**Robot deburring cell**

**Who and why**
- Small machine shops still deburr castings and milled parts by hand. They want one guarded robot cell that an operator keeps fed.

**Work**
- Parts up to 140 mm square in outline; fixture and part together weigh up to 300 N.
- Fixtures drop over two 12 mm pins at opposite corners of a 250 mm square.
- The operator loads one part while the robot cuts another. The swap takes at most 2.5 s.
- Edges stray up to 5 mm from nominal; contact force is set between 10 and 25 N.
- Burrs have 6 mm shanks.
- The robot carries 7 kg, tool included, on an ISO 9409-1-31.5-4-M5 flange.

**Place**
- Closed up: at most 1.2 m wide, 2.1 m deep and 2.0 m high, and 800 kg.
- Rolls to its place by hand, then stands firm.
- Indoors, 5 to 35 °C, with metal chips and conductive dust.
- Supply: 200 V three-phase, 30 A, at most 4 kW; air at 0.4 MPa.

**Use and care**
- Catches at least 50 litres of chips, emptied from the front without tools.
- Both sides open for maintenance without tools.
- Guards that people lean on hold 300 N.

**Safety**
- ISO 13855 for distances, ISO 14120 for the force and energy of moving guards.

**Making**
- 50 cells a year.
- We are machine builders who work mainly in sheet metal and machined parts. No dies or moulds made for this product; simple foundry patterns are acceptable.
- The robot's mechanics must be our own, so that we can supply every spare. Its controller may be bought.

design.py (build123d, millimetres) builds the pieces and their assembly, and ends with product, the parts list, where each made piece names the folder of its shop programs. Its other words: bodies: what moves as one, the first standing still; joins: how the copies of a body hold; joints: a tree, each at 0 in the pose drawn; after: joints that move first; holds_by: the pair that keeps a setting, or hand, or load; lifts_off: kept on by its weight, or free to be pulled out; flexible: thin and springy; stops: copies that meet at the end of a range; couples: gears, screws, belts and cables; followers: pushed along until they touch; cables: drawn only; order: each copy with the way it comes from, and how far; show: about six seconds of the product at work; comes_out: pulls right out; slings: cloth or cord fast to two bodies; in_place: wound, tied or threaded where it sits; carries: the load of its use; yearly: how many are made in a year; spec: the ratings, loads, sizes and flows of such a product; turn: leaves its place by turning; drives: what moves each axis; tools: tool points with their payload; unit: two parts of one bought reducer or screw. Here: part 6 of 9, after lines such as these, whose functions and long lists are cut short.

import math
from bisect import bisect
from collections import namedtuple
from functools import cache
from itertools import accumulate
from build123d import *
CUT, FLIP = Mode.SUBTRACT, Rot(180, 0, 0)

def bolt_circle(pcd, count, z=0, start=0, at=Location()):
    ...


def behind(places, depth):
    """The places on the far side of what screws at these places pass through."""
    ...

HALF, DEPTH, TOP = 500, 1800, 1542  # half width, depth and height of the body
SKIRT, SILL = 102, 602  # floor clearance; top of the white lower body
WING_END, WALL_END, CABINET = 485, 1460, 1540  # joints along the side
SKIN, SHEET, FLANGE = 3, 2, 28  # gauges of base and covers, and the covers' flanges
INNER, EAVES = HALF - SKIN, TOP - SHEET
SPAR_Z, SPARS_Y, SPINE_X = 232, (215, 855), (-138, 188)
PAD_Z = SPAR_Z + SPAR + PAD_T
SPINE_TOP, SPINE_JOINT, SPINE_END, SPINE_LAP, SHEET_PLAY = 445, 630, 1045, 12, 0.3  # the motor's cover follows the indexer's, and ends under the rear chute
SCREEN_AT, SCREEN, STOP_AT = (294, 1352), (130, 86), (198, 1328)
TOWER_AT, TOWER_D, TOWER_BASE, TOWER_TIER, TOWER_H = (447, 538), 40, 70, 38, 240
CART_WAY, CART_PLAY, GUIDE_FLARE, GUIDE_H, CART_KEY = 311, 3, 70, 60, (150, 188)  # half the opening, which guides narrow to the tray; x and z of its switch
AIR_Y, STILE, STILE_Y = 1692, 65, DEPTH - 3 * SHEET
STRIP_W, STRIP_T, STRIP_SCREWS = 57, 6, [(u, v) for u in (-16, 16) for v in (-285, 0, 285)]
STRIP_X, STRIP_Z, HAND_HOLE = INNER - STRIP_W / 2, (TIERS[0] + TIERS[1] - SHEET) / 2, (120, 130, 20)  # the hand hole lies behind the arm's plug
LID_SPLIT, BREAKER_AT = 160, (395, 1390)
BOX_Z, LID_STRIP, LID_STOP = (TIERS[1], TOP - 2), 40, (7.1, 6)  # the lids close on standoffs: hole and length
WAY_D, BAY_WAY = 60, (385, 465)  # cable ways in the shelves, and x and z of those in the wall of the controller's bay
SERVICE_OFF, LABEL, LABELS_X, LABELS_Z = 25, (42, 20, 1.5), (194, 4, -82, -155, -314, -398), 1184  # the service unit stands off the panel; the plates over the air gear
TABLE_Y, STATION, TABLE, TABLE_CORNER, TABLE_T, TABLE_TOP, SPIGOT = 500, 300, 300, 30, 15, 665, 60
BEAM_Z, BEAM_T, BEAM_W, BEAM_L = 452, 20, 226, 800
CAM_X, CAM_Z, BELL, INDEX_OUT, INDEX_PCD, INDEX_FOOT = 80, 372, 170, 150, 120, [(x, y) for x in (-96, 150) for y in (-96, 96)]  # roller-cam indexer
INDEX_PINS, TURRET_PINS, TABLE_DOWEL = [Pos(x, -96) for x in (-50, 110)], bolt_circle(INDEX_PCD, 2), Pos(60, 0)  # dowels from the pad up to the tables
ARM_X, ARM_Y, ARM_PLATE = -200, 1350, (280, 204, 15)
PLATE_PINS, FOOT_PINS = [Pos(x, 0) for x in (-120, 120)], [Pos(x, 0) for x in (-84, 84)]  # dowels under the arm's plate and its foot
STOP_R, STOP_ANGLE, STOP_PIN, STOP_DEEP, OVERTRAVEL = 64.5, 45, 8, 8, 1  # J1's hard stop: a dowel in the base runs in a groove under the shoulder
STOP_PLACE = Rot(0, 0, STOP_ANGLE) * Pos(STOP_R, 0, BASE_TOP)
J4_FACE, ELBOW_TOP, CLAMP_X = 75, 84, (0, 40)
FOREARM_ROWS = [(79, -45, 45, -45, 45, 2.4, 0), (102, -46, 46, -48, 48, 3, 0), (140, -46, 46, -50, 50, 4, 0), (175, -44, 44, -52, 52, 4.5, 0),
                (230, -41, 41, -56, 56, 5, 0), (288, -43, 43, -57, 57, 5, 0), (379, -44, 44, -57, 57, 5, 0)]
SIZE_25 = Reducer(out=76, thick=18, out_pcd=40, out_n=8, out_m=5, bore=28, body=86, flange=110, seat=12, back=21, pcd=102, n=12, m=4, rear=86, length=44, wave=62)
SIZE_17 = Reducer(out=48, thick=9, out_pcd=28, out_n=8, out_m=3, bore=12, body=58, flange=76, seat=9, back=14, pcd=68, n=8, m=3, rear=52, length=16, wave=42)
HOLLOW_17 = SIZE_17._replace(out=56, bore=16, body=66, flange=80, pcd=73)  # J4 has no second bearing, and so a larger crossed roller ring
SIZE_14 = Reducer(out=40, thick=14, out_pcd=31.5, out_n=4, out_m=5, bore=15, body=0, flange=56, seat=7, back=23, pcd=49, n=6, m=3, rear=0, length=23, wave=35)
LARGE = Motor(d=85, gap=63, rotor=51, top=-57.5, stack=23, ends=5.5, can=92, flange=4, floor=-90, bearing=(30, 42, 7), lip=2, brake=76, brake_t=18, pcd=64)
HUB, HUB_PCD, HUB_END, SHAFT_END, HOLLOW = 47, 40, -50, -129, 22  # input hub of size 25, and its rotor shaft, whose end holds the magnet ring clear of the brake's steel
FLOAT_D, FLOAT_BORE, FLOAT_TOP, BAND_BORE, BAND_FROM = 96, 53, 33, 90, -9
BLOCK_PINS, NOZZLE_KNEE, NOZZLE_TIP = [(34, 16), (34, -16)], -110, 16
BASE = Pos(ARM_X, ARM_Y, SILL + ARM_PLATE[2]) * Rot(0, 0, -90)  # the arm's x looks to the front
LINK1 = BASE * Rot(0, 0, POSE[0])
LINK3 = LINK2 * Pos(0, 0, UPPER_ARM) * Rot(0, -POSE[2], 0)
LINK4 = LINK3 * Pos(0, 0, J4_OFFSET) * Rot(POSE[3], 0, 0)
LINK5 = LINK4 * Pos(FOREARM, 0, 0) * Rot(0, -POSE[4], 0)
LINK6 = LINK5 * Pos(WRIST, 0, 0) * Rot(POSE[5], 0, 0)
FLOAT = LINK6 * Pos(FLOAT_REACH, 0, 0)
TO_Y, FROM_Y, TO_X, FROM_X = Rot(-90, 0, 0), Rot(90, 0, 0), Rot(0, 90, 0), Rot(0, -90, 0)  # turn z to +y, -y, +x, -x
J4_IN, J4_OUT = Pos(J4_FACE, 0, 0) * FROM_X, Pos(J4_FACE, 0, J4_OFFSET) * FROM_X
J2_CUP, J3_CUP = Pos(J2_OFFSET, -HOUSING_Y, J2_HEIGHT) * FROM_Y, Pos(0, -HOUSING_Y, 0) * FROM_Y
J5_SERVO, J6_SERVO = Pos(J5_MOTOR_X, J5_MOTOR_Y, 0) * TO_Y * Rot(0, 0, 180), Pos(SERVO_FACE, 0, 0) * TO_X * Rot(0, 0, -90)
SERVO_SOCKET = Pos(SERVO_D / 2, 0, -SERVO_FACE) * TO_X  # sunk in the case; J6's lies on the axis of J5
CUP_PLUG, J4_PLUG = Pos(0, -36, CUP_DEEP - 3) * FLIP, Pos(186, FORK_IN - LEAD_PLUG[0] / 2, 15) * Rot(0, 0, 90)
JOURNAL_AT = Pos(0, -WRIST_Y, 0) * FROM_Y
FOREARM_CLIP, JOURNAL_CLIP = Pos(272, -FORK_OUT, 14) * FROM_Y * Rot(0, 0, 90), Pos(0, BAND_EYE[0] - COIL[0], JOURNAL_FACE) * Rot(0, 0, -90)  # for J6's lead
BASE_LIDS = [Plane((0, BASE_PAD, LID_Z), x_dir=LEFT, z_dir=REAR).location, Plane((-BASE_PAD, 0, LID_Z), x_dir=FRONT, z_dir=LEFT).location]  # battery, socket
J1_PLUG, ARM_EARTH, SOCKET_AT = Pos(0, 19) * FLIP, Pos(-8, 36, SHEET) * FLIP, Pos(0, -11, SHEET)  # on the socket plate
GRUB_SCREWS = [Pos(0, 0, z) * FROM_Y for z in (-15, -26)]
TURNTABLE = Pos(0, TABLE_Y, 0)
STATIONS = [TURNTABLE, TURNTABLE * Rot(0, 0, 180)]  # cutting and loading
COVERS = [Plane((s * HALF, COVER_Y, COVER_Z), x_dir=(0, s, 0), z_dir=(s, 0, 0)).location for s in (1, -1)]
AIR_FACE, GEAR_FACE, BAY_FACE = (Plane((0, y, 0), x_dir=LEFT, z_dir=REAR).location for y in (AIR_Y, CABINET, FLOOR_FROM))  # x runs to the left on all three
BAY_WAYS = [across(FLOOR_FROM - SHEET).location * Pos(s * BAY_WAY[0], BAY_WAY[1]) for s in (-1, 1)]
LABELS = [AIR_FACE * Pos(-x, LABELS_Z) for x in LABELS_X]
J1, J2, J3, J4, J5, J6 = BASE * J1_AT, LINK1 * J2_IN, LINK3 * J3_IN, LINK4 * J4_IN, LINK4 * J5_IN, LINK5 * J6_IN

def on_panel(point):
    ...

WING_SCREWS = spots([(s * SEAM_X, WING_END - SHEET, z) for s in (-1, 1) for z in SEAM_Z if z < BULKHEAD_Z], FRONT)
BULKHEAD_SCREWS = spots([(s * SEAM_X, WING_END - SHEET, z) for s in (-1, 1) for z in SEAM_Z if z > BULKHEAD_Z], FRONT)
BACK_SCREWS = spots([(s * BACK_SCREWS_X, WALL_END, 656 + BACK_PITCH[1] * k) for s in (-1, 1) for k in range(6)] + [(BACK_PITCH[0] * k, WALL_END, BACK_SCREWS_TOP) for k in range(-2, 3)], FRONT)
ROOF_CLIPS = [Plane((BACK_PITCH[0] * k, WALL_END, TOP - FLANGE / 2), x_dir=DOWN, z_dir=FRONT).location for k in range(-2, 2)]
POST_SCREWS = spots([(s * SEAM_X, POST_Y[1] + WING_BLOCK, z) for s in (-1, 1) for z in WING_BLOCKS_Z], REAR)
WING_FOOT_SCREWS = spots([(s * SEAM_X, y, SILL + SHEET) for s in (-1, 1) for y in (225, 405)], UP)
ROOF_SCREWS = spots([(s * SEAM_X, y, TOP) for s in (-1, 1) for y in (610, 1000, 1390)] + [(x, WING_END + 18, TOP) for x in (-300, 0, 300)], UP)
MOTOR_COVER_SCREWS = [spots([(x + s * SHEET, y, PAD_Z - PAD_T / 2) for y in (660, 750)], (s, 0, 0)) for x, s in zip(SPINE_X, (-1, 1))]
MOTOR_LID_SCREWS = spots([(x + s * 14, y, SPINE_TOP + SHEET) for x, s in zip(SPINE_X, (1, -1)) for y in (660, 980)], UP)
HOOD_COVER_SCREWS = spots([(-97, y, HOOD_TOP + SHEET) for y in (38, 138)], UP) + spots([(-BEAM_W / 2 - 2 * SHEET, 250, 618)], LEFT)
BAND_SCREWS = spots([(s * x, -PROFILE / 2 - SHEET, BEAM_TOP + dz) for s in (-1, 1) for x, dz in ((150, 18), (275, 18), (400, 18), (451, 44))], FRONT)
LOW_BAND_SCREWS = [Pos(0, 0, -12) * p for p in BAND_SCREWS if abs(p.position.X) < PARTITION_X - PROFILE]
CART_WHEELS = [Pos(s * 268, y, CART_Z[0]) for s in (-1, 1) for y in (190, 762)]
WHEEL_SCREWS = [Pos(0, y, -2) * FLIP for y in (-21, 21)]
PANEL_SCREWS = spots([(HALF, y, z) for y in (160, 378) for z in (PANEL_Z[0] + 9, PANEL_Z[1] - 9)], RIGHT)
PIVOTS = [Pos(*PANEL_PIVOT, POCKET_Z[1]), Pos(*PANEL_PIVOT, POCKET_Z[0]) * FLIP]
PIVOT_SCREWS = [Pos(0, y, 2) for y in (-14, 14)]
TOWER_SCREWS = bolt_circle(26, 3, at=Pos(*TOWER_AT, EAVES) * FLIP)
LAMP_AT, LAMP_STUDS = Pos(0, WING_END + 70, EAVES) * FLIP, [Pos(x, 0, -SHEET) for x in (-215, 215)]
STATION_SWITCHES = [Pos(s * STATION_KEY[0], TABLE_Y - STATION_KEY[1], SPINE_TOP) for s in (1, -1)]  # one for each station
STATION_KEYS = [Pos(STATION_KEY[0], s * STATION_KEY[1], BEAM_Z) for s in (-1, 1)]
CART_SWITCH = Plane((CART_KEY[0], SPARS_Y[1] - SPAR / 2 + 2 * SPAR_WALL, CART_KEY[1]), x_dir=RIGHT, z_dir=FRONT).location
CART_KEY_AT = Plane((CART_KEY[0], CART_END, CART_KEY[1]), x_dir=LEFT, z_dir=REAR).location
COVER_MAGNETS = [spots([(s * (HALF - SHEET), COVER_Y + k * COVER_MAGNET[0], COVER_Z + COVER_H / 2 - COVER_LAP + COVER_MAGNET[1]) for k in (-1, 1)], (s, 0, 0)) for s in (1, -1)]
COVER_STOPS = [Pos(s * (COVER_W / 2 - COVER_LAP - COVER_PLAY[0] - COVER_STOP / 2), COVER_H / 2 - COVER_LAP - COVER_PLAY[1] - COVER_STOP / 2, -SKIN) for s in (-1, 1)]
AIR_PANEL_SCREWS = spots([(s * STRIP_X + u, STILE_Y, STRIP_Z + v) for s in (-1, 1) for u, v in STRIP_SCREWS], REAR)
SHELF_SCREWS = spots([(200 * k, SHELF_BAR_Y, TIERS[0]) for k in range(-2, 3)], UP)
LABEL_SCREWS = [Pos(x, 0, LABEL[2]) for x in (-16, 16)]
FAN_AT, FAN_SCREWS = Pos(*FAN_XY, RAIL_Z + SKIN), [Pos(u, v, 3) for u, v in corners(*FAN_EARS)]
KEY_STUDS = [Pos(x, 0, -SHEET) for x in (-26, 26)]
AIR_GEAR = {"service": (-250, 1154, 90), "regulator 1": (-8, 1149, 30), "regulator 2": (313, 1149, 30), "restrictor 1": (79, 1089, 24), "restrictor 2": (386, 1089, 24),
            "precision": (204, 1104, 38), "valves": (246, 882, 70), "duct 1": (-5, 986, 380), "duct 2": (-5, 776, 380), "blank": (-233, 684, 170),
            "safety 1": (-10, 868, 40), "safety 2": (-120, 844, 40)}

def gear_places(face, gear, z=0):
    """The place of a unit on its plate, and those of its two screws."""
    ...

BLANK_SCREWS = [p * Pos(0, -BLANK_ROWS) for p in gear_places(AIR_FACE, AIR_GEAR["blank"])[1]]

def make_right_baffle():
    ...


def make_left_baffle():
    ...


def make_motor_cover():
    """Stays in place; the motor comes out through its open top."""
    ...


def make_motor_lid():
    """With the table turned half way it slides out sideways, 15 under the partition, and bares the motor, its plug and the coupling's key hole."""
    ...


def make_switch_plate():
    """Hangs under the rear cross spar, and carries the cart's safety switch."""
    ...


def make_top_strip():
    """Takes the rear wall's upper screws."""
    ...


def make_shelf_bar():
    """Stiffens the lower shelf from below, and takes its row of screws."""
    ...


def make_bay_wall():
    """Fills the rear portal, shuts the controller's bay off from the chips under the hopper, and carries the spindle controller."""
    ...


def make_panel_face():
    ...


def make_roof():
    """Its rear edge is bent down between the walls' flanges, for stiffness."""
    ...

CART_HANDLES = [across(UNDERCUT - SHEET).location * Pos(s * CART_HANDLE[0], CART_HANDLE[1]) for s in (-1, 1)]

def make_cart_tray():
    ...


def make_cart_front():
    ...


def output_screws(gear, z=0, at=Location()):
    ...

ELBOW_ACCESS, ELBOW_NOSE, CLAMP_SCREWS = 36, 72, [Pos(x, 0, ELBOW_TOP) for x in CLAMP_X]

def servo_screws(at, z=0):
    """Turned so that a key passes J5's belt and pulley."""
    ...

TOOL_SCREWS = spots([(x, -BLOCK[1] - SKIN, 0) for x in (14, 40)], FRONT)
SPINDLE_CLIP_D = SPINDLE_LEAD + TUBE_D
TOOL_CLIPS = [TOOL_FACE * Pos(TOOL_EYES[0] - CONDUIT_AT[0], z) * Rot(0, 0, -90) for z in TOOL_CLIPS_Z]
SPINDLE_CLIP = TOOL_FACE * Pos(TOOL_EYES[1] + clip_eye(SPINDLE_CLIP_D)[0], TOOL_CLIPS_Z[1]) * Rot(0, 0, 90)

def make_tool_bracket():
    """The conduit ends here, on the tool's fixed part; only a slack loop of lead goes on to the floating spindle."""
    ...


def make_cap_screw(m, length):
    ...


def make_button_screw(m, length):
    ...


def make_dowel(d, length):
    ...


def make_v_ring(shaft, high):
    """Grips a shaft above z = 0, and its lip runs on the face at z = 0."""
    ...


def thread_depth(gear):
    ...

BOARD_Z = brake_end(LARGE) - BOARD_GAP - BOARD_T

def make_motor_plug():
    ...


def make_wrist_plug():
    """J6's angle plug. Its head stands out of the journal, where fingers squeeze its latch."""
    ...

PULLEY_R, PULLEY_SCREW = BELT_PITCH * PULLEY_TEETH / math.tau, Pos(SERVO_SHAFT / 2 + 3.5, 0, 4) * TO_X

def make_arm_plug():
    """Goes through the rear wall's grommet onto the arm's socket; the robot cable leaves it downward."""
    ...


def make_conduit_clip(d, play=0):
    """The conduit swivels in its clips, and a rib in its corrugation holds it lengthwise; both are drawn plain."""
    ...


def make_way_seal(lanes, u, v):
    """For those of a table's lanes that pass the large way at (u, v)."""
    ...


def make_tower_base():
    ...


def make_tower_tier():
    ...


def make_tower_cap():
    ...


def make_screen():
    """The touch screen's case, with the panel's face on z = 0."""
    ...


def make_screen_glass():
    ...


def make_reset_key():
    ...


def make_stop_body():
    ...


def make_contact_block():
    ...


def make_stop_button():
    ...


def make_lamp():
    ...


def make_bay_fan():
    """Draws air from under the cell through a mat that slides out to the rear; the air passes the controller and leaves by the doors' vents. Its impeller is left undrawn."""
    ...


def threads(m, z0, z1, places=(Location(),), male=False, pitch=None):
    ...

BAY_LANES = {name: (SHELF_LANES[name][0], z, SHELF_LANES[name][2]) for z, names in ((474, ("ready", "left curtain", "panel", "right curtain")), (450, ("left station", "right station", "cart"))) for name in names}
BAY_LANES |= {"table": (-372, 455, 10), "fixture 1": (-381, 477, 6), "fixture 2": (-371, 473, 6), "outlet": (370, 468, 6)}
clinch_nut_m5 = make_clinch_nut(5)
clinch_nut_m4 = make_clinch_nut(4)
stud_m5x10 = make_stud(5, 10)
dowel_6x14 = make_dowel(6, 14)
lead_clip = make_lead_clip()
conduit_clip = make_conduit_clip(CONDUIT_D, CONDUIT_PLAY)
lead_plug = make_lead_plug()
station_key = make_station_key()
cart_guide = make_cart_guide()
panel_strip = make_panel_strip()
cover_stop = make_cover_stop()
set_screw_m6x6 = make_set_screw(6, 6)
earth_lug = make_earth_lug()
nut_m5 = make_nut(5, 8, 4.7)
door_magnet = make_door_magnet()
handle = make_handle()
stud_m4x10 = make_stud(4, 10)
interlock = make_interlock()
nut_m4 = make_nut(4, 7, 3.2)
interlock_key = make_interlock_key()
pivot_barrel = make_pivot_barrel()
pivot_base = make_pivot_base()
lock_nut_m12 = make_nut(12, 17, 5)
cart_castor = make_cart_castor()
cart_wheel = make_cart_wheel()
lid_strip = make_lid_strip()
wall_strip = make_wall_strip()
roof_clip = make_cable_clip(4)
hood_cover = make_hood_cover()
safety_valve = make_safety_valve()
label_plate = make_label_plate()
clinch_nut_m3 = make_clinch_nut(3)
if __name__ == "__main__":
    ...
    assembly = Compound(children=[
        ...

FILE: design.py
        PIVOTS[1] * pivot_barrel,  # Pivot barrel-2
        PIVOTS[1] * pivot_base,  # Pivot base-2
        *[PIVOTS[1] * p * make_button_screw(4, 8) for p in PIVOT_SCREWS],  # Button screw M4x8
        PIVOTS[1] * Pos(0, 0, -17) * lock_nut_m12,  # Lock nut M12-2
        Location() * make_panel_face(),  # Panel face-1
        on_panel(SCREEN_AT) * make_screen(),  # Screen-1
        on_panel(SCREEN_AT) * make_screen_glass(),  # Screen glass-1
        on_panel(SCREEN_AT) * make_reset_key(),  # Reset key-1
        on_panel(STOP_AT) * make_stop_body(),  # Stop collar-1
        on_panel(STOP_AT) * make_stop_button(),  # Stop button-1
        on_panel(STOP_AT) * make_contact_block(),  # Contact block-1
        *[p * make_button_screw(4, 10) for p in PANEL_SCREWS],  # Button screw M4x10
        *[p * make_button_screw(5, 8) for p in WING_SCREWS[:2]],  # Button screw M5x8
        *[p * make_button_screw(5, 8) for p in WING_SCREWS[2:]],  # Button screw M5x8
        *[p * make_button_screw(5, 10) for p in BULKHEAD_SCREWS[:3]],  # Button screw M5x10
        *[p * make_button_screw(5, 10) for p in BULKHEAD_SCREWS[3:]],  # Button screw M5x10
        *[p * make_button_screw(6, 30) for p in POST_SCREWS[:2]],  # Button screw M6x30
        *[p * make_button_screw(6, 30) for p in POST_SCREWS[2:]],  # Button screw M6x30
        *[p * make_button_screw(5, 10) for p in WING_FOOT_SCREWS[:2]],  # Button screw M5x10
        *[p * make_button_screw(5, 10) for p in WING_FOOT_SCREWS[2:]],  # Button screw M5x10
        Location() * make_roof(),  # Roof-1
        *[LAMP_AT * p * stud_m4x10 for p in LAMP_STUDS],  # Stud M4x10
        Pos(*TOWER_AT, TOP) * make_tower_base(),  # Tower base-1
        Pos(*TOWER_AT, TOP + TOWER_BASE) * make_tower_tier(),  # Green tier-1
        Pos(*TOWER_AT, TOP + TOWER_BASE + TOWER_TIER) * make_tower_tier(),  # Amber tier-1
        Pos(*TOWER_AT, TOP + TOWER_BASE + 2 * TOWER_TIER) * make_tower_tier(),  # Red tier-1
        Pos(*TOWER_AT, TOP + TOWER_BASE + 3 * TOWER_TIER) * make_tower_cap(),  # Tower cap-1
        *[p * make_button_screw(4, 10) for p in TOWER_SCREWS],  # Button screw M4x10
        LAMP_AT * make_lamp(),  # Lamp-1
        *[LAMP_AT * p * Pos(0, 0, SHEET + 2) * nut_m4 for p in LAMP_STUDS],  # Nut M4
        *[p * make_button_screw(5, 8) for p in ROOF_SCREWS],  # Button screw M5x8
        # Chip cart
        Location() * make_cart_tray(),  # Cart tray-1
        *[p * clinch_nut_m4 for p in behind([wheel * p for wheel in CART_WHEELS for p in WHEEL_SCREWS], SHEET + 2)],  # Clinch nut M4
        Location() * make_cart_front(),  # Cart front-1
        *[p * handle for p in CART_HANDLES],  # Handle
        *[p * cart_castor for p in CART_WHEELS],  # Cart castor
        *[p * cart_wheel for p in CART_WHEELS],  # Cart wheel
        *[wheel * p * make_button_screw(4, 8) for wheel in CART_WHEELS for p in WHEEL_SCREWS],  # Button screw M4x8
        # The cart's guides and safety switch
        *[Pos(0, 0, SPAR_Z - GUIDE_H / 2) * Rot(0, a, 0) * cart_guide for a in (0, 180)],  # Cart guide
        CART_SWITCH * make_switch_plate(),  # Switch plate-1
        CART_SWITCH * interlock,  # Interlock-3
        CART_KEY_AT * interlock_key,  # Interlock key-3
        *[place * p * stud_m4x10 for place in (CART_SWITCH, CART_KEY_AT) for p in KEY_STUDS],  # Stud M4x10
        *[place * p * Pos(0, 0, SHEET + 4) * nut_m4 for place in (CART_SWITCH, CART_KEY_AT) for p in KEY_STUDS],  # Nut M4
        # The table motor's cover, the turret's seal, the stations' keys, and the bands' lower and rear screws
        Location() * make_motor_cover(),  # Motor cover-1
        *[p * make_button_screw(5, 10) for row in MOTOR_COVER_SCREWS for p in row],  # Button screw M5x10
        TURNTABLE * Pos(0, 0, SPINE_TOP) * make_v_ring(INDEX_OUT, BEAM_Z - SPINE_TOP),  # Turret seal-1
        *[TURNTABLE * p * station_key for p in STATION_KEYS],  # Station key
        *[STATION_SWITCHES[1] * Pos(0, y) * make_button_screw(4, 10) for y in (-16, 16)],  # Button screw M4x10
        *[TURNTABLE * p * make_button_screw(4, 10) for p in LOW_BAND_SCREWS],  # Button screw M4x10
        *[STATIONS[1] * p * make_button_screw(4, 10) for p in BAND_SCREWS + LOW_BAND_SCREWS],  # Button screw M4x10
        # Dowels from the work through the base to the tool, and J1's stop
        *[p * Pos(0, STATION, TABLE_TOP - TABLE_T - 7) * TABLE_DOWEL * dowel_6x14 for p in STATIONS],  # Dowel 6x14
        *[TURNTABLE * p * Pos(0, 0, BEAM_Z - 12) * make_dowel(10, 24) for p in TURRET_PINS],  # Dowel 10x24
        *[TURNTABLE * p * Pos(0, 0, PAD_Z - 10) * make_dowel(8, 20) for p in INDEX_PINS],  # Dowel 8x20
        *[Pos(ARM_X, ARM_Y, SILL - 10) * p * make_dowel(8, 20) for p in PLATE_PINS],  # Dowel 8x20
        *[BASE * p * Pos(0, 0, -10) * make_dowel(8, 20) for p in FOOT_PINS],  # Dowel 8x20
        BASE * STOP_PLACE * Pos(0, 0, -13) * make_dowel(STOP_PIN, 20),  # Dowel 8x20-7
        *[LINK6 * Pos(x, y, FLOAT_TOP - 7) * dowel_6x14 for x, y in BLOCK_PINS],  # Dowel 6x14
        # The arm's plugs, earth and outer seal, and the float's two plugs
        BASE * BASE_LIDS[1] * SOCKET_AT * make_arm_plug(),  # Arm plug-1
        *[p * lead_plug for p in (BASE * BASE_LIDS[1] * J1_PLUG, LINK1 * J2_CUP * CUP_PLUG, LINK3 * J3_CUP * CUP_PLUG, LINK4 * J4_PLUG)],  # Lead plug
        LINK4 * J5_SERVO * SERVO_SOCKET * make_motor_plug(),  # Motor plug-1
        LINK5 * J6_SERVO * SERVO_SOCKET * make_wrist_plug(),  # Wrist plug-1
        BASE * BASE_LIDS[1] * ARM_EARTH * stud_m5x10,  # Stud M5x10-4
        BASE * BASE_LIDS[1] * ARM_EARTH * Pos(0, 0, SHEET) * earth_lug,  # Earth lug-4
        BASE * BASE_LIDS[1] * ARM_EARTH * Pos(0, 0, SHEET + 1.5) * nut_m5,  # Nut M5-4
        LINK3 * J4_OUT * Pos(0, 0, J4_FACE - FOREARM_ROWS[0][0]) * make_v_ring(ELBOW_NOSE, 5.5),  # Forearm seal-1
        *[FLOAT * p * Pos(0, 0, FLOAT_D / 2 - 0.5) * set_screw_m6x6 for p in GRUB_SCREWS],  # Set screw M6x6
        # Fastenings of the air panel, its blank plate and the maintenance covers
        *[Pos(s * STRIP_X, STILE_Y - SHEET, STRIP_Z) * FROM_Y * panel_strip for s in (-1, 1)],  # Panel strip
        *[p * make_button_screw(5, 8) for p in AIR_PANEL_SCREWS],  # Button screw M5x8
        *[p * clinch_nut_m4 for p in behind(BLANK_SCREWS, SHEET)],  # Clinch nut M4
        *[p * Pos(0, 0, SHEET) * make_button_screw(4, 8) for p in BLANK_SCREWS],  # Button screw M4x8
        *[p * door_magnet for p in COVER_MAGNETS[1] + COVER_MAGNETS[0]],  # Door magnet

        *[place * p * cover_stop for place in COVERS[::-1] for p in COVER_STOPS],  # Cover stop
        # The hopper's baffles, the wall of the controller's bay, and the lands of the box's gaskets
        Location() * make_right_baffle(),  # Right baffle-1
        Location() * make_left_baffle(),  # Left baffle-1
        Location() * make_bay_wall(),  # Bay wall-1
        BAY_WAYS[0] * make_way_seal(BAY_LANES, -BAY_WAY[0], BAY_WAY[1]),  # Left bay seal-1
        BAY_WAYS[1] * make_way_seal(BAY_LANES, *BAY_WAY),  # Right bay seal-1
        *[Pos(x, 0) * lid_strip for x in (LID_STRIP / 2 - INNER, LID_SPLIT, INNER - LID_STRIP / 2)],  # Lid strip
        # The fixtures' safety valves, the air panel's plates, and the lower shelf's bar
        *[gear_places(AIR_FACE, AIR_GEAR[name])[0] * safety_valve for name in ("safety 1", "safety 2")],  # Safety valve
        *[p * make_button_screw(4, 8) for name in ("safety 1", "safety 2") for p in gear_places(AIR_FACE, AIR_GEAR[name], 2)[1]],  # Button screw M4x8
        *[p * label_plate for p in LABELS],  # Label plate
        *[label * p * clinch_nut_m3 for label in LABELS for p in behind(LABEL_SCREWS, LABEL[2] + SHEET)],  # Clinch nut M3
        *[label * p * make_button_screw(3, 6) for label in LABELS for p in LABEL_SCREWS],  # Button screw M3x6
        Location() * make_shelf_bar(),  # Shelf bar-1
        *[p * make_button_screw(5, 10) for p in SHELF_SCREWS],  # Button screw M5x10
        # The motor's lid and the hoods' covers
        Location() * make_motor_lid(),  # Motor lid-1
        *[p * clinch_nut_m4 for p in behind(MOTOR_LID_SCREWS, 2 * SHEET)],  # Clinch nut M4
        *[p * make_button_screw(4, 8) for p in MOTOR_LID_SCREWS],  # Button screw M4x8
        *[p * hood_cover for p in STATIONS],  # Hood cover
        *[place * p * clinch_nut_m4 for place in STATIONS for p in behind(HOOD_COVER_SCREWS, 2 * SHEET)],  # Clinch nut M4
        *[place * p * make_button_screw(4, 8) for place in STATIONS for p in HOOD_COVER_SCREWS],  # Button screw M4x8
        # The rear wall's strips and screws, and the clips under the roof
        *[Pos(0, WALL_END + SHEET + STRIP_T / 2) * Rot(0, 0, a) * FROM_Y * wall_strip for a in (180, 0)],  # Wall strip
        Location() * make_top_strip(),  # Top strip-1
        *[p * make_button_screw(5, 8) for p in BACK_SCREWS],  # Button screw M5x8
        *[p * stud_m4x10 for p in ROOF_CLIPS],  # Stud M4x10
        *[p * Pos(0, 0, SHEET) * roof_clip for p in ROOF_CLIPS],  # Roof clip
        *[p * Pos(0, 0, SHEET + 1.5) * nut_m4 for p in ROOF_CLIPS],  # Nut M4
        # Clips of J6's lead, and of the conduit on the tool
        *[p * lead_clip for p in (LINK4 * FOREARM_CLIP, LINK5 * JOURNAL_AT * JOURNAL_CLIP)],  # Lead clip
        *[p * Pos(0, 0, 1.5) * make_button_screw(3, 6) for p in (LINK4 * FOREARM_CLIP, LINK5 * JOURNAL_AT * JOURNAL_CLIP)],  # Button screw M3x6
        LINK6 * make_tool_bracket(),  # Tool bracket-1
        *[LINK6 * p * make_cap_screw(5, 12) for p in TOOL_SCREWS],  # Cap screw M5x12
        *[LINK6 * p * clinch_nut_m5 for p in behind([*TOOL_CLIPS, SPINDLE_CLIP], SKIN)],  # Clinch nut M5
        *[LINK6 * p * conduit_clip for p in TOOL_CLIPS],  # Conduit clip
        LINK6 * SPINDLE_CLIP * make_conduit_clip(SPINDLE_CLIP_D),  # Spindle clip-1
        *[LINK6 * p * Pos(0, 0, 2) * make_button_screw(5, 8) for p in [*TOOL_CLIPS, SPINDLE_CLIP]],  # Button screw M5x8
        *[p * make_cap_screw(3, 40) for joint in (J1, J2, J3) for p in bolt_circle(LARGE.pcd, 3, at=joint * Pos(0, 0, BOARD_Z) * FLIP)],  # Cap screw M3x40
        *[FAN_AT * p * clinch_nut_m4 for p in behind(FAN_SCREWS, SKIN + 3)],  # Clinch nut M4
        FAN_AT * make_bay_fan(),  # Bay fan-1
        *[FAN_AT * p * make_button_screw(4, 10) for p in FAN_SCREWS],  # Button screw M4x10
    ])

STEEL, ALUMINIUM, CASTING = "mild steel S235", "aluminium 6061-T6", "aluminium A356"
WHITE, ORANGE, YELLOW, GREY, BLACK = "#f0f3f4 paint", "#f47a24 paint", "#f6dd25 paint", "#62686c paint", "#202124 paint"

product = {
    "name": "Compact robot deburring cell",
    "yearly": 50,
    "pieces": {
        "Rail": {"folder": "rail", "material": STEEL, "finish": WHITE},
        "Cross tube": {"folder": "cross_tube", "material": STEEL, "finish": WHITE},
        "Foot plate": {"folder": "foot_plate", "material": STEEL, "finish": WHITE},
        "Cabinet floor": {"folder": "cabinet_floor", "material": STEEL, "finish": WHITE},
        "Clinch nut M6": {"bought": "CLINCH M6", "finish": "bright steel"},
        "Post": {"folder": "post", "material": STEEL, "finish": WHITE},
        "Deck tube": {"folder": "deck_tube", "material": STEEL, "finish": WHITE},
        "Spar post": {"folder": "spar_post", "material": STEEL, "finish": WHITE},
        "Cross spar": {"folder": "cross_spar", "material": STEEL, "finish": WHITE},
        "Spine spar": {"folder": "spine_spar", "material": STEEL, "finish": WHITE},
        "Indexer pad": {"folder": "indexer_pad", "material": STEEL, "finish": WHITE},
        "Deck": {"folder": "deck", "material": STEEL, "finish": WHITE},
        "Right skin": {"folder": "right_skin", "material": STEEL, "finish": WHITE},
        "Left skin": {"folder": "left_skin", "material": STEEL, "finish": WHITE},
        "Clinch nut M5": {"bought": "CLINCH M5", "finish": "bright steel"},
        "Right chute": {"folder": "right_chute", "material": STEEL, "finish": WHITE},
        "Left chute": {"folder": "left_chute", "material": STEEL, "finish": WHITE},
        "Front chute": {"folder": "front_chute", "material": STEEL, "finish": WHITE},
        "Rear chute": {"folder": "rear_chute", "material": STEEL, "finish": WHITE},
        "Apron": {"folder": "apron", "material": STEEL, "finish": WHITE},
        "Clinch nut M4": {"bought": "CLINCH M4", "finish": "bright steel"},
        "Left post": {"folder": "left_post", "material": STEEL, "finish": WHITE},
        "Right post": {"folder": "right_post", "material": STEEL, "finish": WHITE},
        "Ledge": {"folder": "ledge", "material": STEEL, "finish": WHITE},
        "Rear wall": {"folder": "rear_wall", "material": STEEL, "finish": WHITE},
        "Recess": {"folder": "recess", "material": STEEL, "finish": WHITE},
        "Cabinet wall": {"folder": "cabinet_wall", "material": STEEL, "finish": WHITE},
        "Stud M5x10": {"bought": "STUD M5x10", "finish": "bright steel"},
        "Lower shelf": {"folder": "lower_shelf", "material": STEEL, "finish": WHITE},
        "Air panel": {"folder": "air_panel", "material": STEEL, "finish": WHITE},
        "Upper shelf": {"folder": "upper_shelf", "material": STEEL, "finish": WHITE},
        "Cabinet top": {"folder": "cabinet_top", "material": STEEL, "finish": WHITE},
        "Right hinge pin": {"bought": "weld-on hinge 12 x 80, lift-off", "material": "mild steel", "finish": "#f0f3f4 paint", "grams": 50},
        "Right hinge barrel": {"bought": "weld-on hinge 12 x 80, lift-off", "material": "mild steel", "finish": "#f0f3f4 paint", "grams": 34},
        "Left hinge pin": {"bought": "weld-on hinge 12 x 80, lift-off", "material": "mild steel", "finish": "#f0f3f4 paint", "grams": 50},
        "Left hinge barrel": {"bought": "weld-on hinge 12 x 80, lift-off", "material": "mild steel", "finish": "#f0f3f4 paint", "grams": 34},
        "Castor fork": {"bought": "low heavy-duty swivel castor, top plate 90 x 90, holes 71 x 71, 65 x 45 nylon, 400 kg", "material": "mild steel", "finish": "zinc steel", "grams": 780},
        "Castor wheel": {"bought": "low heavy-duty swivel castor, top plate 90 x 90, holes 71 x 71, 65 x 45 nylon, 400 kg", "material": "PA6", "finish": "white plastic", "grams": 165},
        "Button screw M8x12": {"bought": "ISO7380 M8x12", "finish": "zinc steel"},
        "Foot nut": {"bought": "ISO4032 M16", "finish": "zinc steel"},
        "Foot": {"bought": "adjuster bolt M16 with steel pad 80, one piece, 1000 kg", "material": "mild steel", "finish": "zinc steel", "grams": 620, "threads": threads(16, 34, SKIRT + 32, male=True)},
        "Foot washer": {"bought": "ISO7089 M16", "finish": "zinc steel"},
        "Access plate": {"folder": "access_plate", "material": STEEL, "finish": WHITE},
        "Button screw M5x8": {"bought": "ISO7380 M5x8", "finish": "zinc steel"},
        "Hatch": {"folder": "hatch", "material": STEEL, "finish": WHITE},
        "Button screw M5x10": {"bought": "ISO7380 M5x10", "finish": "zinc steel"},
        "Coupler plate": {"folder": "coupler_plate", "material": STEEL, "finish": WHITE},
        "Air coupler": {"bought": "air quick coupler socket, bulkhead M14x1, 1 MPa", "material": "brass", "finish": "nickel", "grams": 110, "threads": threads(14, 0, -12, male=True, pitch=1)},
        "Button screw M4x8": {"bought": "ISO7380 M4x8", "finish": "zinc steel"},
        "Lock nut M14": {"bought": "lock nut M14x1", "material": "brass", "finish": "nickel", "grams": 5.3, "threads": threads(14, 0, 5, pitch=1)},
        "Indexer housing": {"bought": "roller-cam reducer, hollow output 150, 80 to 1, 520 N m", "material": "cast iron", "finish": "#8b9094 paint", "grams": 27000, "threads": threads(8, BELL, BELL - 14, bolt_circle(145, 4, start=45, at=Pos(CAM_X, 0, CAM_Z) * TO_Y))},
        "Indexer turret": {"bought": "roller-cam reducer, hollow output 150, 80 to 1, 520 N m", "material": "alloy steel", "finish": "bright steel", "grams": 11000, "threads": threads(8, BEAM_Z, BEAM_Z - 17, bolt_circle(INDEX_PCD, 6, start=30))},
        "Indexer cam": {"bought": "roller-cam reducer, hollow output 150, 80 to 1, 520 N m", "material": "alloy steel", "finish": "bright steel", "grams": 2200},
        "Coupling": {"bought": "disc coupling 56 x 52, clamp hubs, bores 22, 25 N m", "material": "aluminium", "finish": "aluminium", "grams": 260},
        "Table motor": {"bought": "AC servo motor 200 V 1.5 kW, 2000 rpm, 7.2 N m, 130 flange, with 24 V brake and absolute encoder", "material": "aluminium", "finish": "black paint", "grams": 6500},
        "Table encoder": {"bought": "AC servo motor 200 V 1.5 kW, 2000 rpm, 7.2 N m, 130 flange, with 24 V brake and absolute encoder", "material": "PBT", "finish": "red plastic", "grams": 350},
        "Table rotor": {"bought": "AC servo motor 200 V 1.5 kW, 2000 rpm, 7.2 N m, 130 flange, with 24 V brake and absolute encoder", "material": "steel", "finish": "bright steel", "grams": 2300},
        "Cap screw M8x25": {"bought": "ISO4762 M8x25", "finish": "blackened steel"},
        "Cap screw M10x35": {"bought": "ISO4762 M10x35", "finish": "blackened steel"},
        "Spine cover": {"folder": "spine_cover", "material": STEEL, "finish": WHITE},
        "Station switch": {"bought": "transponder-coded safety switch 24 V, two channels, on at 6 mm", "material": "PBT", "finish": "#7a3fb0 plastic", "grams": 40, "threads": threads(4, -SHEET, -SHEET - 10, [Pos(0, y) for y in (-16, 16)])},
        "Button screw M4x10": {"bought": "ISO7380 M4x10", "finish": "zinc steel"},
        "Beam": {"folder": "beam", "material": STEEL, "finish": WHITE},
        "Table post": {"folder": "table_post", "material": STEEL, "finish": WHITE},
        "Table seat": {"folder": "table_seat", "material": STEEL, "finish": WHITE},
        "Spigot": {"folder": "spigot", "material": "stainless steel 303", "finish": "stainless steel"},
        "Bottom rail": {"folder": "bottom_rail", "material": "aluminium 6063-T6", "finish": "#b9bcc8 aluminium"},
        "Stile": {"folder": "stile", "material": "aluminium 6063-T6", "finish": "#b9bcc8 aluminium"},
        "Dowel 6x20": {"bought": "ISO2338 6x20", "finish": "bright steel"},
        "Countersunk screw M8x45": {"bought": "ISO10642 M8x45", "finish": "blackened steel"},
        "Partition pane": {"folder": "partition_pane", "material": "PC", "finish": "clear"},
        "Top rail": {"folder": "top_rail", "material": "aluminium 6063-T6", "finish": "#b9bcc8 aluminium"},
        "Band": {"folder": "band", "material": "stainless steel 304", "finish": "stainless steel"},
        "Button screw M8x30": {"bought": "ISO7380 M8x30", "finish": "zinc steel"},
        "Cap screw M8x35": {"bought": "ISO4762 M8x35", "finish": "blackened steel"},
        "Hood": {"folder": "hood", "material": STEEL, "finish": WHITE},
        "Shield": {"folder": "shield", "material": STEEL, "finish": WHITE},
        "Gland": {"bought": "cable gland M20x1.5, for the fixture's air hose", "material": "PA6", "finish": "black plastic", "grams": 12, "threads": threads(20, 0, -9, male=True, pitch=1.5)},
        "Lock nut M20": {"bought": "lock nut M20x1.5", "material": "brass", "finish": "nickel", "grams": 7.2, "threads": threads(20, 0, 5, pitch=1.5)},
        "Table": {"folder": "table", "material": "steel C45", "finish": "#7d8e94 steel"},
        "Cap screw M8x20": {"bought": "ISO4762 M8x20", "finish": "blackened steel"},
        "Locating pin": {"bought": "ISO2338 12x20", "finish": "bright steel"},
        "Grommet 44": {"bought": "rubber grommet for a hole of 44", "material": "rubber EPDM", "finish": "black rubber", "grams": 9},
        "Arm plate": {"folder": "arm_plate", "material": STEEL, "finish": GREY},
        "Cap screw M10x25": {"bought": "ISO4762 M10x25", "finish": "blackened steel"},
        "Breakage switch": {"bought": "tool breakage touch switch 24 V on its bracket", "material": "aluminium", "finish": "#d9a582 paint", "grams": 420},
        "Cap screw M5x12": {"bought": "ISO4762 M5x12", "finish": "blackened steel"},
        "Arm base": {"folder": "arm_base", "material": CASTING, "finish": GREY},
        "Large reducer": {"bought": "strain wave reducer, high-torque hollow unit 25, 50 to 1, 72 N m, bore 22", "material": "alloy steel", "finish": "grey steel", "grams": 1000},
        "Large flexspline": {"bought": "strain wave reducer, high-torque hollow unit 25, 50 to 1, 72 N m, bore 22", "material": "bearing steel", "finish": "bright steel", "grams": 440, "threads": threads(SIZE_25.out_m, 0, -thread_depth(SIZE_25), output_screws(SIZE_25))},
        "Large wave generator": {"bought": "strain wave reducer, high-torque hollow unit 25, 50 to 1, 72 N m, bore 22", "material": "alloy steel", "finish": "bright steel", "grams": 200, "threads": threads(3, HUB_END, HUB_END + 7, bolt_circle(HUB_PCD, 6))},
        "Dowel 6x14": {"bought": "ISO2338 6x14", "finish": "bright steel"},
        "Large shaft": {"folder": "large_shaft", "material": "aluminium 7075-T6", "finish": "aluminium"},
        "Cap screw M3x40": {"bought": "ISO4762 M3x40", "finish": "blackened steel"},
        "Large rotor": {"bought": "frameless servo motor 85 x 23, bore 51, 2.4 N m, 5500 rpm, 200 V winding, 4.5 A", "material": "steel ring with neodymium magnets", "finish": "nickel", "grams": 191},
        "Large can": {"folder": "large_can", "material": ALUMINIUM, "finish": "aluminium"},
        "Bearing 6806 inner": {"bought": "ball bearing 6806-2RS, 30 x 42 x 7", "material": "bearing steel", "finish": "bright steel", "grams": 10.8},
        "Bearing 6806 outer": {"bought": "ball bearing 6806-2RS, 30 x 42 x 7", "material": "bearing steel", "finish": "bright steel", "grams": 13.2},
        "Large stator": {"bought": "frameless servo motor 85 x 23, bore 51, 2.4 N m, 5500 rpm, 200 V winding, 4.5 A", "material": "laminated silicon steel", "finish": "steel", "grams": 291},
        "Large windings": {"bought": "frameless servo motor 85 x 23, bore 51, 2.4 N m, 5500 rpm, 200 V winding, 4.5 A", "material": "copper", "finish": "copper", "grams": 174},
        "Large brake disc": {"bought": "slim spring-applied brake 3.2 N m, 24 V, bore 30, 76 x 18", "material": "steel", "finish": "grey steel", "grams": 45},
        "Large brake": {"bought": "slim spring-applied brake 3.2 N m, 24 V, bore 30, 76 x 18", "material": "steel", "finish": "blackened steel", "grams": 400},
        "Magnet ring": {"bought": "encoder magnet ring 30 x 44 x 6, N42SH, two poles across", "material": "neodymium", "finish": "nickel", "grams": 36},
        "Spacer": {"bought": "spacer sleeve 3.2 x 6 x 14", "material": "aluminium", "finish": "aluminium", "grams": 0.8},
        "Encoder board": {"folder": "encoder_board", "material": "FR4", "finish": "green"},
        "Cap screw M4x20": {"bought": "ISO4762 M4x20", "finish": "blackened steel"},
        "Shoulder": {"folder": "shoulder", "material": CASTING, "finish": YELLOW},
        "Lip seal": {"bought": "radial shaft seal 86 x 100 x 5, NBR", "material": "rubber NBR", "finish": "black rubber", "grams": 14},
        "Cap screw M5x16": {"bought": "ISO4762 M5x16", "finish": "blackened steel"},
        "Large liner": {"folder": "large_liner", "material": "acetal (POM)", "finish": "white plastic"},
        "Shoulder cap": {"folder": "shoulder_cap", "material": "PA12", "finish": YELLOW},
        "J2 reducer": {"bought": "strain wave reducer, high-torque hollow unit 25, 80 to 1, 113 N m, bore 22", "material": "alloy steel", "finish": "grey steel", "grams": 1000},
        "J2 flexspline": {"bought": "strain wave reducer, high-torque hollow unit 25, 80 to 1, 113 N m, bore 22", "material": "bearing steel", "finish": "bright steel", "grams": 440, "threads": threads(SIZE_25.out_m, 0, -thread_depth(SIZE_25), output_screws(SIZE_25))},
        "J2 wave generator": {"bought": "strain wave reducer, high-torque hollow unit 25, 80 to 1, 113 N m, bore 22", "material": "alloy steel", "finish": "bright steel", "grams": 200, "threads": threads(3, HUB_END, HUB_END + 7, bolt_circle(HUB_PCD, 6))},
        "Cup": {"folder": "cup", "material": ALUMINIUM, "finish": "aluminium"},
        "Cap screw M3x12": {"bought": "ISO4762 M3x12", "finish": "blackened steel"},
        "Battery lid": {"folder": "battery_lid", "material": STEEL, "finish": GREY},
        "Battery box": {"bought": "lithium battery pack 3.6 V, two AA primary cells with fuse and plug, in its holder", "material": "ABS", "finish": "black plastic", "grams": 70, "threads": threads(3, 0, -8, [Pos(0, v) for v in (-30, 30)])},
        "Button screw M3x8": {"bought": "ISO7380 M3x8", "finish": "zinc steel"},
        "Socket plate": {"folder": "socket_plate", "material": STEEL, "finish": GREY},
        "Arm socket": {"bought": "keyed panel socket M30x1.5, 46 poles, 250 V 10 A", "material": "brass", "finish": "nickel", "grams": 90, "threads": threads(30, 0, -16, male=True, pitch=1.5) + threads(32, 4, 16, male=True, pitch=1.5)},
        "Lock nut M30": {"bought": "lock nut M30x1.5", "material": "brass", "finish": "nickel", "grams": 10.0, "threads": threads(30, 0, 5, pitch=1.5)},
        "Upper arm": {"folder": "upper_arm", "material": CASTING, "finish": YELLOW},
        "Elbow": {"folder": "elbow", "material": CASTING, "finish": YELLOW},
        "Forearm": {"folder": "forearm", "material": CASTING, "finish": YELLOW},
        "J4 reducer": {"bought": "strain wave reducer, sealed flat hollow unit 17, bore 16, 80 to 1, 22 N m, crossed roller bearing for 124 N m of tilt", "material": "alloy steel", "finish": "grey steel", "grams": 190},
        "J4 flexspline": {"bought": "strain wave reducer, sealed flat hollow unit 17, bore 16, 80 to 1, 22 N m, crossed roller bearing for 124 N m of tilt", "material": "bearing steel", "finish": "bright steel", "grams": 155, "threads": threads(HOLLOW_17.out_m, 0, -thread_depth(HOLLOW_17), output_screws(HOLLOW_17))},
        "J4 wave generator": {"bought": "strain wave reducer, sealed flat hollow unit 17, bore 16, 80 to 1, 22 N m, crossed roller bearing for 124 N m of tilt", "material": "alloy steel", "finish": "bright steel", "grams": 40},
        "Small shaft": {"folder": "small_shaft", "material": "steel C45", "finish": "bright steel"},
        "Small rotor": {"bought": "frameless servo motor 50 x 14, bore 26, 0.42 N m, 8000 rpm, 200 V winding, 1.4 A", "material": "steel ring with neodymium magnets", "finish": "nickel", "grams": 49},
        "Small can": {"folder": "small_can", "material": ALUMINIUM, "finish": "aluminium"},
        "Bearing 6704 inner": {"bought": "ball bearing 6704-ZZ, 20 x 27 x 4", "material": "bearing steel", "finish": "bright steel", "grams": 2.6},
        "Bearing 6704 outer": {"bought": "ball bearing 6704-ZZ, 20 x 27 x 4", "material": "bearing steel", "finish": "bright steel", "grams": 3.3},
        "Small stator": {"bought": "frameless servo motor 50 x 14, bore 26, 0.42 N m, 8000 rpm, 200 V winding, 1.4 A", "material": "laminated silicon steel", "finish": "steel", "grams": 69},
        "Small windings": {"bought": "frameless servo motor 50 x 14, bore 26, 0.42 N m, 8000 rpm, 200 V winding, 1.4 A", "material": "copper", "finish": "copper", "grams": 45},
        "Small brake disc": {"bought": "slim spring-applied brake 0.5 N m, 24 V, bore 20, 52 x 14", "material": "steel", "finish": "grey steel", "grams": 14},
        "Small brake": {"bought": "slim spring-applied brake 0.5 N m, 24 V, bore 20, 52 x 14", "material": "steel", "finish": "blackened steel", "grams": 140},
        "Small encoder hub": {"bought": "hollow multi-turn absolute encoder 52 x 8, bore 20, 17 bit, 5 V, with battery input", "material": "steel", "finish": "nickel", "grams": 12},
        "Small encoder": {"bought": "hollow multi-turn absolute encoder 52 x 8, bore 20, 17 bit, 5 V, with battery input", "material": "PBT", "finish": "red plastic", "grams": 22},
        "Cap screw M3x30": {"bought": "ISO4762 M3x30", "finish": "blackened steel"},
        "Cap screw M3x16": {"bought": "ISO4762 M3x16", "finish": "blackened steel"},
        "Wrist": {"folder": "wrist", "material": CASTING, "finish": YELLOW},
        "J5 reducer": {"bought": "strain wave reducer, sealed flat unit 17 with input shaft, 80 to 1, 22 N m", "material": "alloy steel", "finish": "grey steel", "grams": 170},
        "J5 flexspline": {"bought": "strain wave reducer, sealed flat unit 17 with input shaft, 80 to 1, 22 N m", "material": "bearing steel", "finish": "bright steel", "grams": 120, "threads": threads(SIZE_17.out_m, 0, -thread_depth(SIZE_17), output_screws(SIZE_17))},
        "J5 wave generator": {"bought": "strain wave reducer, sealed flat unit 17 with input shaft, 80 to 1, 22 N m", "material": "alloy steel", "finish": "bright steel", "grams": 50},
        "Cap screw M3x10": {"bought": "ISO4762 M3x10", "finish": "blackened steel"},
        "Cap screw M3x8": {"bought": "ISO4762 M3x8", "finish": "blackened steel"},
        "Servo shaft": {"bought": "AC servo motor 200 V 100 W, 42 round, 0.32 N m, 8500 rpm at most, with 24 V brake and absolute encoder", "material": "steel", "finish": "bright steel", "grams": 90},
        "Servo": {"bought": "AC servo motor 200 V 100 W, 42 round, 0.32 N m, 8500 rpm at most, with 24 V brake and absolute encoder", "material": "aluminium", "finish": "black paint", "grams": 340, "threads": threads(3, 0, -7, servo_screws(Location()))},
        "Servo encoder": {"bought": "AC servo motor 200 V 100 W, 42 round, 0.32 N m, 8500 rpm at most, with 24 V brake and absolute encoder", "material": "PBT", "finish": "red plastic", "grams": 30},
        "Servo plate": {"folder": "servo_plate", "material": ALUMINIUM, "finish": "#3a3d42 aluminium"},
        "J6 reducer": {"bought": "strain wave reducer, sealed unit 14 with ISO 9409-1-31.5-4-M5 flange, 50 to 1, 9.4 N m", "material": "alloy steel", "finish": "#4a4d55 steel", "grams": 170},
        "J6 flexspline": {"bought": "strain wave reducer, sealed unit 14 with ISO 9409-1-31.5-4-M5 flange, 50 to 1, 9.4 N m", "material": "bearing steel", "finish": "bright steel", "grams": 110, "threads": threads(SIZE_14.out_m, 0, -thread_depth(SIZE_14), output_screws(SIZE_14))},
        "J6 wave generator": {"bought": "strain wave reducer, sealed unit 14 with ISO 9409-1-31.5-4-M5 flange, 50 to 1, 9.4 N m", "material": "alloy steel", "finish": "bright steel", "grams": 25},
        "Bearing 6810 inner": {"bought": "ball bearing 6810-2RS, 50 x 65 x 7", "material": "bearing steel", "finish": "bright steel", "grams": 23.4},
        "Bearing 6810 outer": {"bought": "ball bearing 6810-2RS, 50 x 65 x 7", "material": "bearing steel", "finish": "bright steel", "grams": 28.6},
        "Journal": {"folder": "journal", "material": ALUMINIUM, "finish": "aluminium"},
        "Pulley": {"bought": "timing pulley HTD 3M, 24 teeth, 6 mm belt, bore 8 with flat and set screw hole", "material": "aluminium", "finish": "aluminium", "grams": 9, "threads": threads(3, -4, 3, [PULLEY_SCREW])},
        "Set screw M3x4": {"bought": "ISO4026 M3x4", "finish": "blackened steel"},
        "Belt": {"bought": "timing belt round-tooth 3 mm, 6 wide, endless, 270 long, 90 teeth", "material": "rubber", "finish": "black rubber", "grams": 4, "flexible": True},
        "Wrist cover": {"folder": "wrist_cover", "material": "PA12", "finish": YELLOW},
        "Small liner": {"folder": "small_liner", "material": "acetal (POM)", "finish": "white plastic"},
        "Elbow cap": {"folder": "elbow_cap", "material": "PA12", "finish": YELLOW},
        "Conduit bracket": {"folder": "conduit_bracket", "material": STEEL, "finish": BLACK},
        "Cap screw M5x10": {"bought": "ISO4762 M5x10", "finish": "blackened steel"},
        "Conduit clip": {"bought": "steel swivel clip with rib for corrugated conduit 21, one hole M5", "material": "mild steel", "finish": "blackened steel", "grams": 12},
        "Support cheek": {"folder": "support_cheek", "material": CASTING, "finish": YELLOW},
        "Cap screw M6x20": {"bought": "ISO4762 M6x20", "finish": "blackened steel"},
        "Arm cover": {"folder": "arm_cover", "material": CASTING, "finish": YELLOW},
        "Cap screw M4x16": {"bought": "ISO4762 M4x16", "finish": "blackened steel"},
        "Tool block": {"folder": "tool_block", "material": ALUMINIUM, "finish": "#25272b aluminium"},
        "Dowel 5x10": {"bought": "ISO2338 5x10", "finish": "bright steel"},
        "Blow nozzle": {"bought": "air blow nozzle 5 x 110 with swivel tip, on its valve block, 0.4 MPa", "material": "brass", "finish": "nickel", "grams": 70},
        "Float body": {"folder": "float_body", "material": ALUMINIUM, "finish": "#25272b aluminium"},
        "Bush": {"folder": "bush", "material": "phosphor bronze", "finish": "bronze"},
        "Piston": {"folder": "piston", "material": "stainless steel 303", "finish": "stainless steel"},
        "Piston ring": {"bought": "ORING 10x2", "finish": "black rubber"},
        "Band ring": {"bought": "ORING 86x2", "finish": "black rubber"},
        "Float band": {"folder": "float_band", "material": ALUMINIUM, "finish": "#f07a18 aluminium"},
        "Air fitting": {"bought": "push-in fitting M5, 4 mm tube", "material": "brass", "finish": "nickel", "grams": 4, "threads": threads(5, 0, -3, male=True)},
        "Float arm": {"folder": "float_arm", "material": ALUMINIUM, "finish": "#25272b aluminium"},
        "Float cap": {"folder": "float_cap", "material": ALUMINIUM, "finish": "#25272b aluminium"},
        "Pivot race": {"bought": "spherical plain bearing GE35-2RS, PTFE lined and sealed, 35 x 55 x 25", "material": "bearing steel", "finish": "blackened steel", "grams": 110},
        "Pivot ball": {"bought": "spherical plain bearing GE35-2RS, PTFE lined and sealed, 35 x 55 x 25", "material": "bearing steel", "finish": "bright steel", "grams": 120},
        "Carrier": {"folder": "carrier", "material": "steel C45", "finish": "blackened steel"},
        "Spindle": {"bought": "brushless motor spindle 30 mm, 350 W, 60000 rpm, quick-change holder with collet clamp for 6 mm shanks", "material": "stainless steel", "finish": "stainless steel", "grams": 620},
        "Spindle shaft": {"bought": "brushless motor spindle 30 mm, 350 W, 60000 rpm, quick-change holder with collet clamp for 6 mm shanks", "material": "steel", "finish": "bright steel", "grams": 190},
        "Set screw M5x5": {"bought": "ISO4026 M5x5", "finish": "blackened steel"},
        "Circlip": {"bought": "shaft circlip DIN 471 35 x 1.5, groove 33 x 1.6", "material": "spring steel", "finish": "blackened spring steel", "grams": 4},
        "Dowel 3x30": {"bought": "ISO2338 3x30", "finish": "bright steel"},
        "Cap screw M3x25": {"bought": "ISO4762 M3x25", "finish": "blackened steel"},
        "Boot": {"bought": "rubber bellows boot 60 to 40, three folds, wall 0.6", "material": "rubber NBR", "finish": "#1f3530 rubber", "grams": 13},
        "Cutter": {"bought": "burr, cylinder 10 x 20 mm, carbide head on a 6 mm steel shank", "material": "tungsten carbide on tool steel", "finish": "grey steel", "grams": 27},
        "Cap screw M5x20": {"bought": "ISO4762 M5x20", "finish": "blackened steel"},
        "Conduit seal": {"bought": "sealing grommet IP54 for a hole of 30, one conduit of 21", "material": "rubber EPDM", "finish": "black rubber", "grams": 7},
        "Signal seal": {"bought": "sealing grommet IP54 for a hole of 30, one cable of 4", "material": "rubber EPDM", "finish": "black rubber", "grams": 7},
        "Roof seal": {"bought": "sealing grommet IP54 for a hole of 30, four cables of 4", "material": "rubber EPDM", "finish": "black rubber", "grams": 7},
        "Chute seal": {"bought": "sealing grommet IP54 for a hole of 30, two cables of 6", "material": "rubber EPDM", "finish": "black rubber", "grams": 7},
        "Grommet 60": {"bought": "rubber grommet for a hole of 60", "material": "rubber EPDM", "finish": "black rubber", "grams": 12},
        "Grommet 30": {"bought": "rubber grommet for a hole of 30", "material": "rubber EPDM", "finish": "black rubber", "grams": 6},
        "Grommet 40": {"bought": "rubber grommet for a hole of 40", "material": "rubber EPDM", "finish": "black rubber", "grams": 8},
        "Controller": {"bought": "robot controller 470 x 320 x 400, 200 V three-phase 1.2 kVA, six servo amplifiers, brake outputs, separate two-channel stop and guard inputs, mode key, safe zone monitor and socket for the teach pendant with its enabling switch", "material": "steel", "finish": "#d8d4c8 paint", "grams": 40000},
        "Cap screw M6x12": {"bought": "ISO4762 M6x12", "finish": "blackened steel"},
        "Bay fan": {"bought": "filter fan 92 x 92 with finger guard and slide-in mat, 24 V 9 W, 170 m3/h free, 190 Pa", "material": "PBT", "finish": "black plastic", "grams": 260},
        "Service unit": {"bought": "air service unit G3/8: monitored two-channel dump valve 24 V 2 W, filter, mist separator, regulator, pressure switch, 1 MPa", "material": "aluminium", "finish": "#dfe0dc paint", "grams": 2200},
        "Regulator": {"bought": "air regulator G1/4 with gauge, 0.05 to 0.85 MPa", "material": "aluminium", "finish": "#dfe0dc paint", "grams": 290},
        "Restrictor": {"bought": "air flow regulator G1/8 with gauge", "material": "aluminium", "finish": "#dfe0dc paint", "grams": 140},
        "Precision regulator": {"bought": "precision air regulator G1/4, 0.01 to 0.4 MPa, for the float", "material": "aluminium", "finish": "#b8babc paint", "grams": 480},
        "Valves": {"bought": "manifold of five solenoid valves 5/2, 24 V 1 W", "material": "aluminium", "finish": "#c9cbcc plastic", "grams": 1100},
        "Duct": {"bought": "wiring duct 30 x 40, 840 long", "material": "PVC", "finish": "grey plastic", "grams": 280},
        "Spindle controller": {"bought": "spindle controller 200 V, 350 W, with braking resistor and two-channel stop input", "material": "steel", "finish": "#55585c paint", "grams": 3500},
        "Blank plate": {"folder": "blank_plate", "material": STEEL, "finish": WHITE},
        "Amplifier": {"bought": "servo amplifier 200 V three-phase, 1.5 kW, 11 A, with 24 V logic supply, brake output, braking resistor, safe stop 1, two safely limited speeds and safe torque limit", "material": "aluminium", "finish": "#2d2f33 plastic", "grams": 2100},
        "DIN rail": {"bought": "top-hat rail 35 x 7.5, 514 long", "material": "mild steel", "finish": "zinc steel", "grams": 170},
        "Terminals": {"bought": "terminal blocks 6 mm2 with earth bar, branch fuses of 10, 16 and 4 A, 500 V, and 24 V fuse terminals of 4, 2 and 1 A, with rail clip", "material": "PBT", "finish": "grey plastic", "grams": 300},
        "Power supply": {"bought": "power supply 200 V to 24 V, 10 A, 240 W, with input fuse, with rail clip", "material": "PBT", "finish": "aluminium", "grams": 900},
        "Safety relay": {"bought": "configurable safety relay 24 V, twelve two-channel inputs, ten two-channel outputs, each with its own off delay, monitored reset input, with rail clip", "material": "PBT", "finish": "yellow plastic", "grams": 420},
        "Contactor": {"bought": "contactor 3 poles, 32 A, 24 V coil, with rail clip", "material": "PBT", "finish": "#d6d6d0 plastic", "grams": 480},
        "Breaker": {"bought": "main circuit breaker 3 poles, 200 V 30 A, with a clamp for its door shaft, with rail clip", "material": "PBT", "finish": "#303236 plastic", "grams": 650},
        "Standoff": {"bought": "hexagon standoff M3 x 10, male and female", "material": "brass", "finish": "brass", "grams": 2, "threads": threads(3, 0, -5, male=True) + threads(3, 10, 3)},
        "Interface board": {"folder": "interface_board", "material": "FR4", "finish": "green"},
        "Button screw M3x6": {"bought": "ISO7380 M3x6", "finish": "zinc steel"},
        "Mains gland": {"bought": "cable gland M25x1.5, cable 10 to 17", "material": "PA6", "finish": "black plastic", "grams": 20, "threads": threads(25, 0, -9, male=True, pitch=1.5)},
        "Guard socket": {"bought": "M12 panel socket with cap, A-coded, 8 poles, 30 V 2 A, fixing thread M20x1.5", "material": "brass", "finish": "nickel", "grams": 35, "threads": threads(20, 0, -9, male=True, pitch=1.5)},
        "Lock nut M25": {"bought": "lock nut M25x1.5", "material": "brass", "finish": "nickel", "grams": 8.9, "threads": threads(25, 0, 5, pitch=1.5)},
        "Earth lug": {"bought": "tubular cable lug M5, 6 mm2, on bare metal", "material": "copper, tinned", "finish": "tin", "grams": 3},
        "Nut M5": {"bought": "ISO4032 M5", "finish": "zinc steel"},
        "Breaker lid": {"folder": "breaker_lid", "material": STEEL, "finish": WHITE},
        "Breaker knob": {"bought": "lockable door handle for the main breaker, for a square shaft of 8, with its door coupling", "material": "PA6", "finish": "black plastic", "grams": 90, "threads": threads(22, 0, -10, male=True, pitch=1)},
        "Lock nut M22": {"bought": "lock nut M22x1", "material": "brass", "finish": "nickel", "grams": 7.8, "threads": threads(22, 0, 5, pitch=1)},
        "Control lid": {"folder": "control_lid", "material": STEEL, "finish": WHITE},
        "Door magnet": {"bought": "pot magnet 12 with flange 18, 30 N", "material": "steel pot with a neodymium magnet", "finish": "nickel", "grams": 7},
        "Door": {"folder": "door", "material": STEEL, "finish": WHITE},
        "Handle": {"bought": "recessed pull 108 x 47, snap-in", "material": "ABS", "finish": "black plastic", "grams": 32},
        "Vent": {"bought": "vent grille 100 x 100 with filter mat, snap-in", "material": "ABS", "finish": "#dcdedd plastic", "grams": 45},
        "Interlock": {"bought": "coded safety switch 24 V, two channels, on at 10 mm and off at 20", "material": "PBT", "finish": "#e9e9e4 plastic", "grams": 70},
        "Cover": {"folder": "cover", "material": STEEL, "finish": WHITE},
        "Cleat": {"folder": "cleat", "material": STEEL, "finish": WHITE},
        "Latch body": {"bought": "quarter-turn latch with knob, 18 mm", "material": "zinc", "finish": "black plastic", "grams": 18, "threads": threads(18, 0, -12, male=True, pitch=1)},
        "Latch knob": {"bought": "quarter-turn latch with knob, 18 mm", "material": "PA6", "finish": "black plastic", "grams": 22, "threads": threads(4, -14.9, -3)},
        "Latch tongue": {"bought": "cranked latch tongue 44 x 16", "material": "mild steel", "finish": "zinc steel", "grams": 20},
        "Interlock key": {"bought": "coded actuator for the safety switch", "material": "PBT", "finish": "#e9e9e4 plastic", "grams": 18},
        "Left wall": {"folder": "left_wall", "material": STEEL, "finish": ORANGE},
        "Stud M4x10": {"bought": "STUD M4x10", "finish": "bright steel"},
        "Nut M4": {"bought": "ISO4032 M4", "finish": "zinc steel"},
        "Cover pane": {"folder": "cover_pane", "material": "PC", "finish": "clear"},
        "Cover strip": {"bought": "rubber glazing strip, H section 15 x 9, for the cover's window", "material": "rubber EPDM", "finish": "black rubber", "grams": 240},
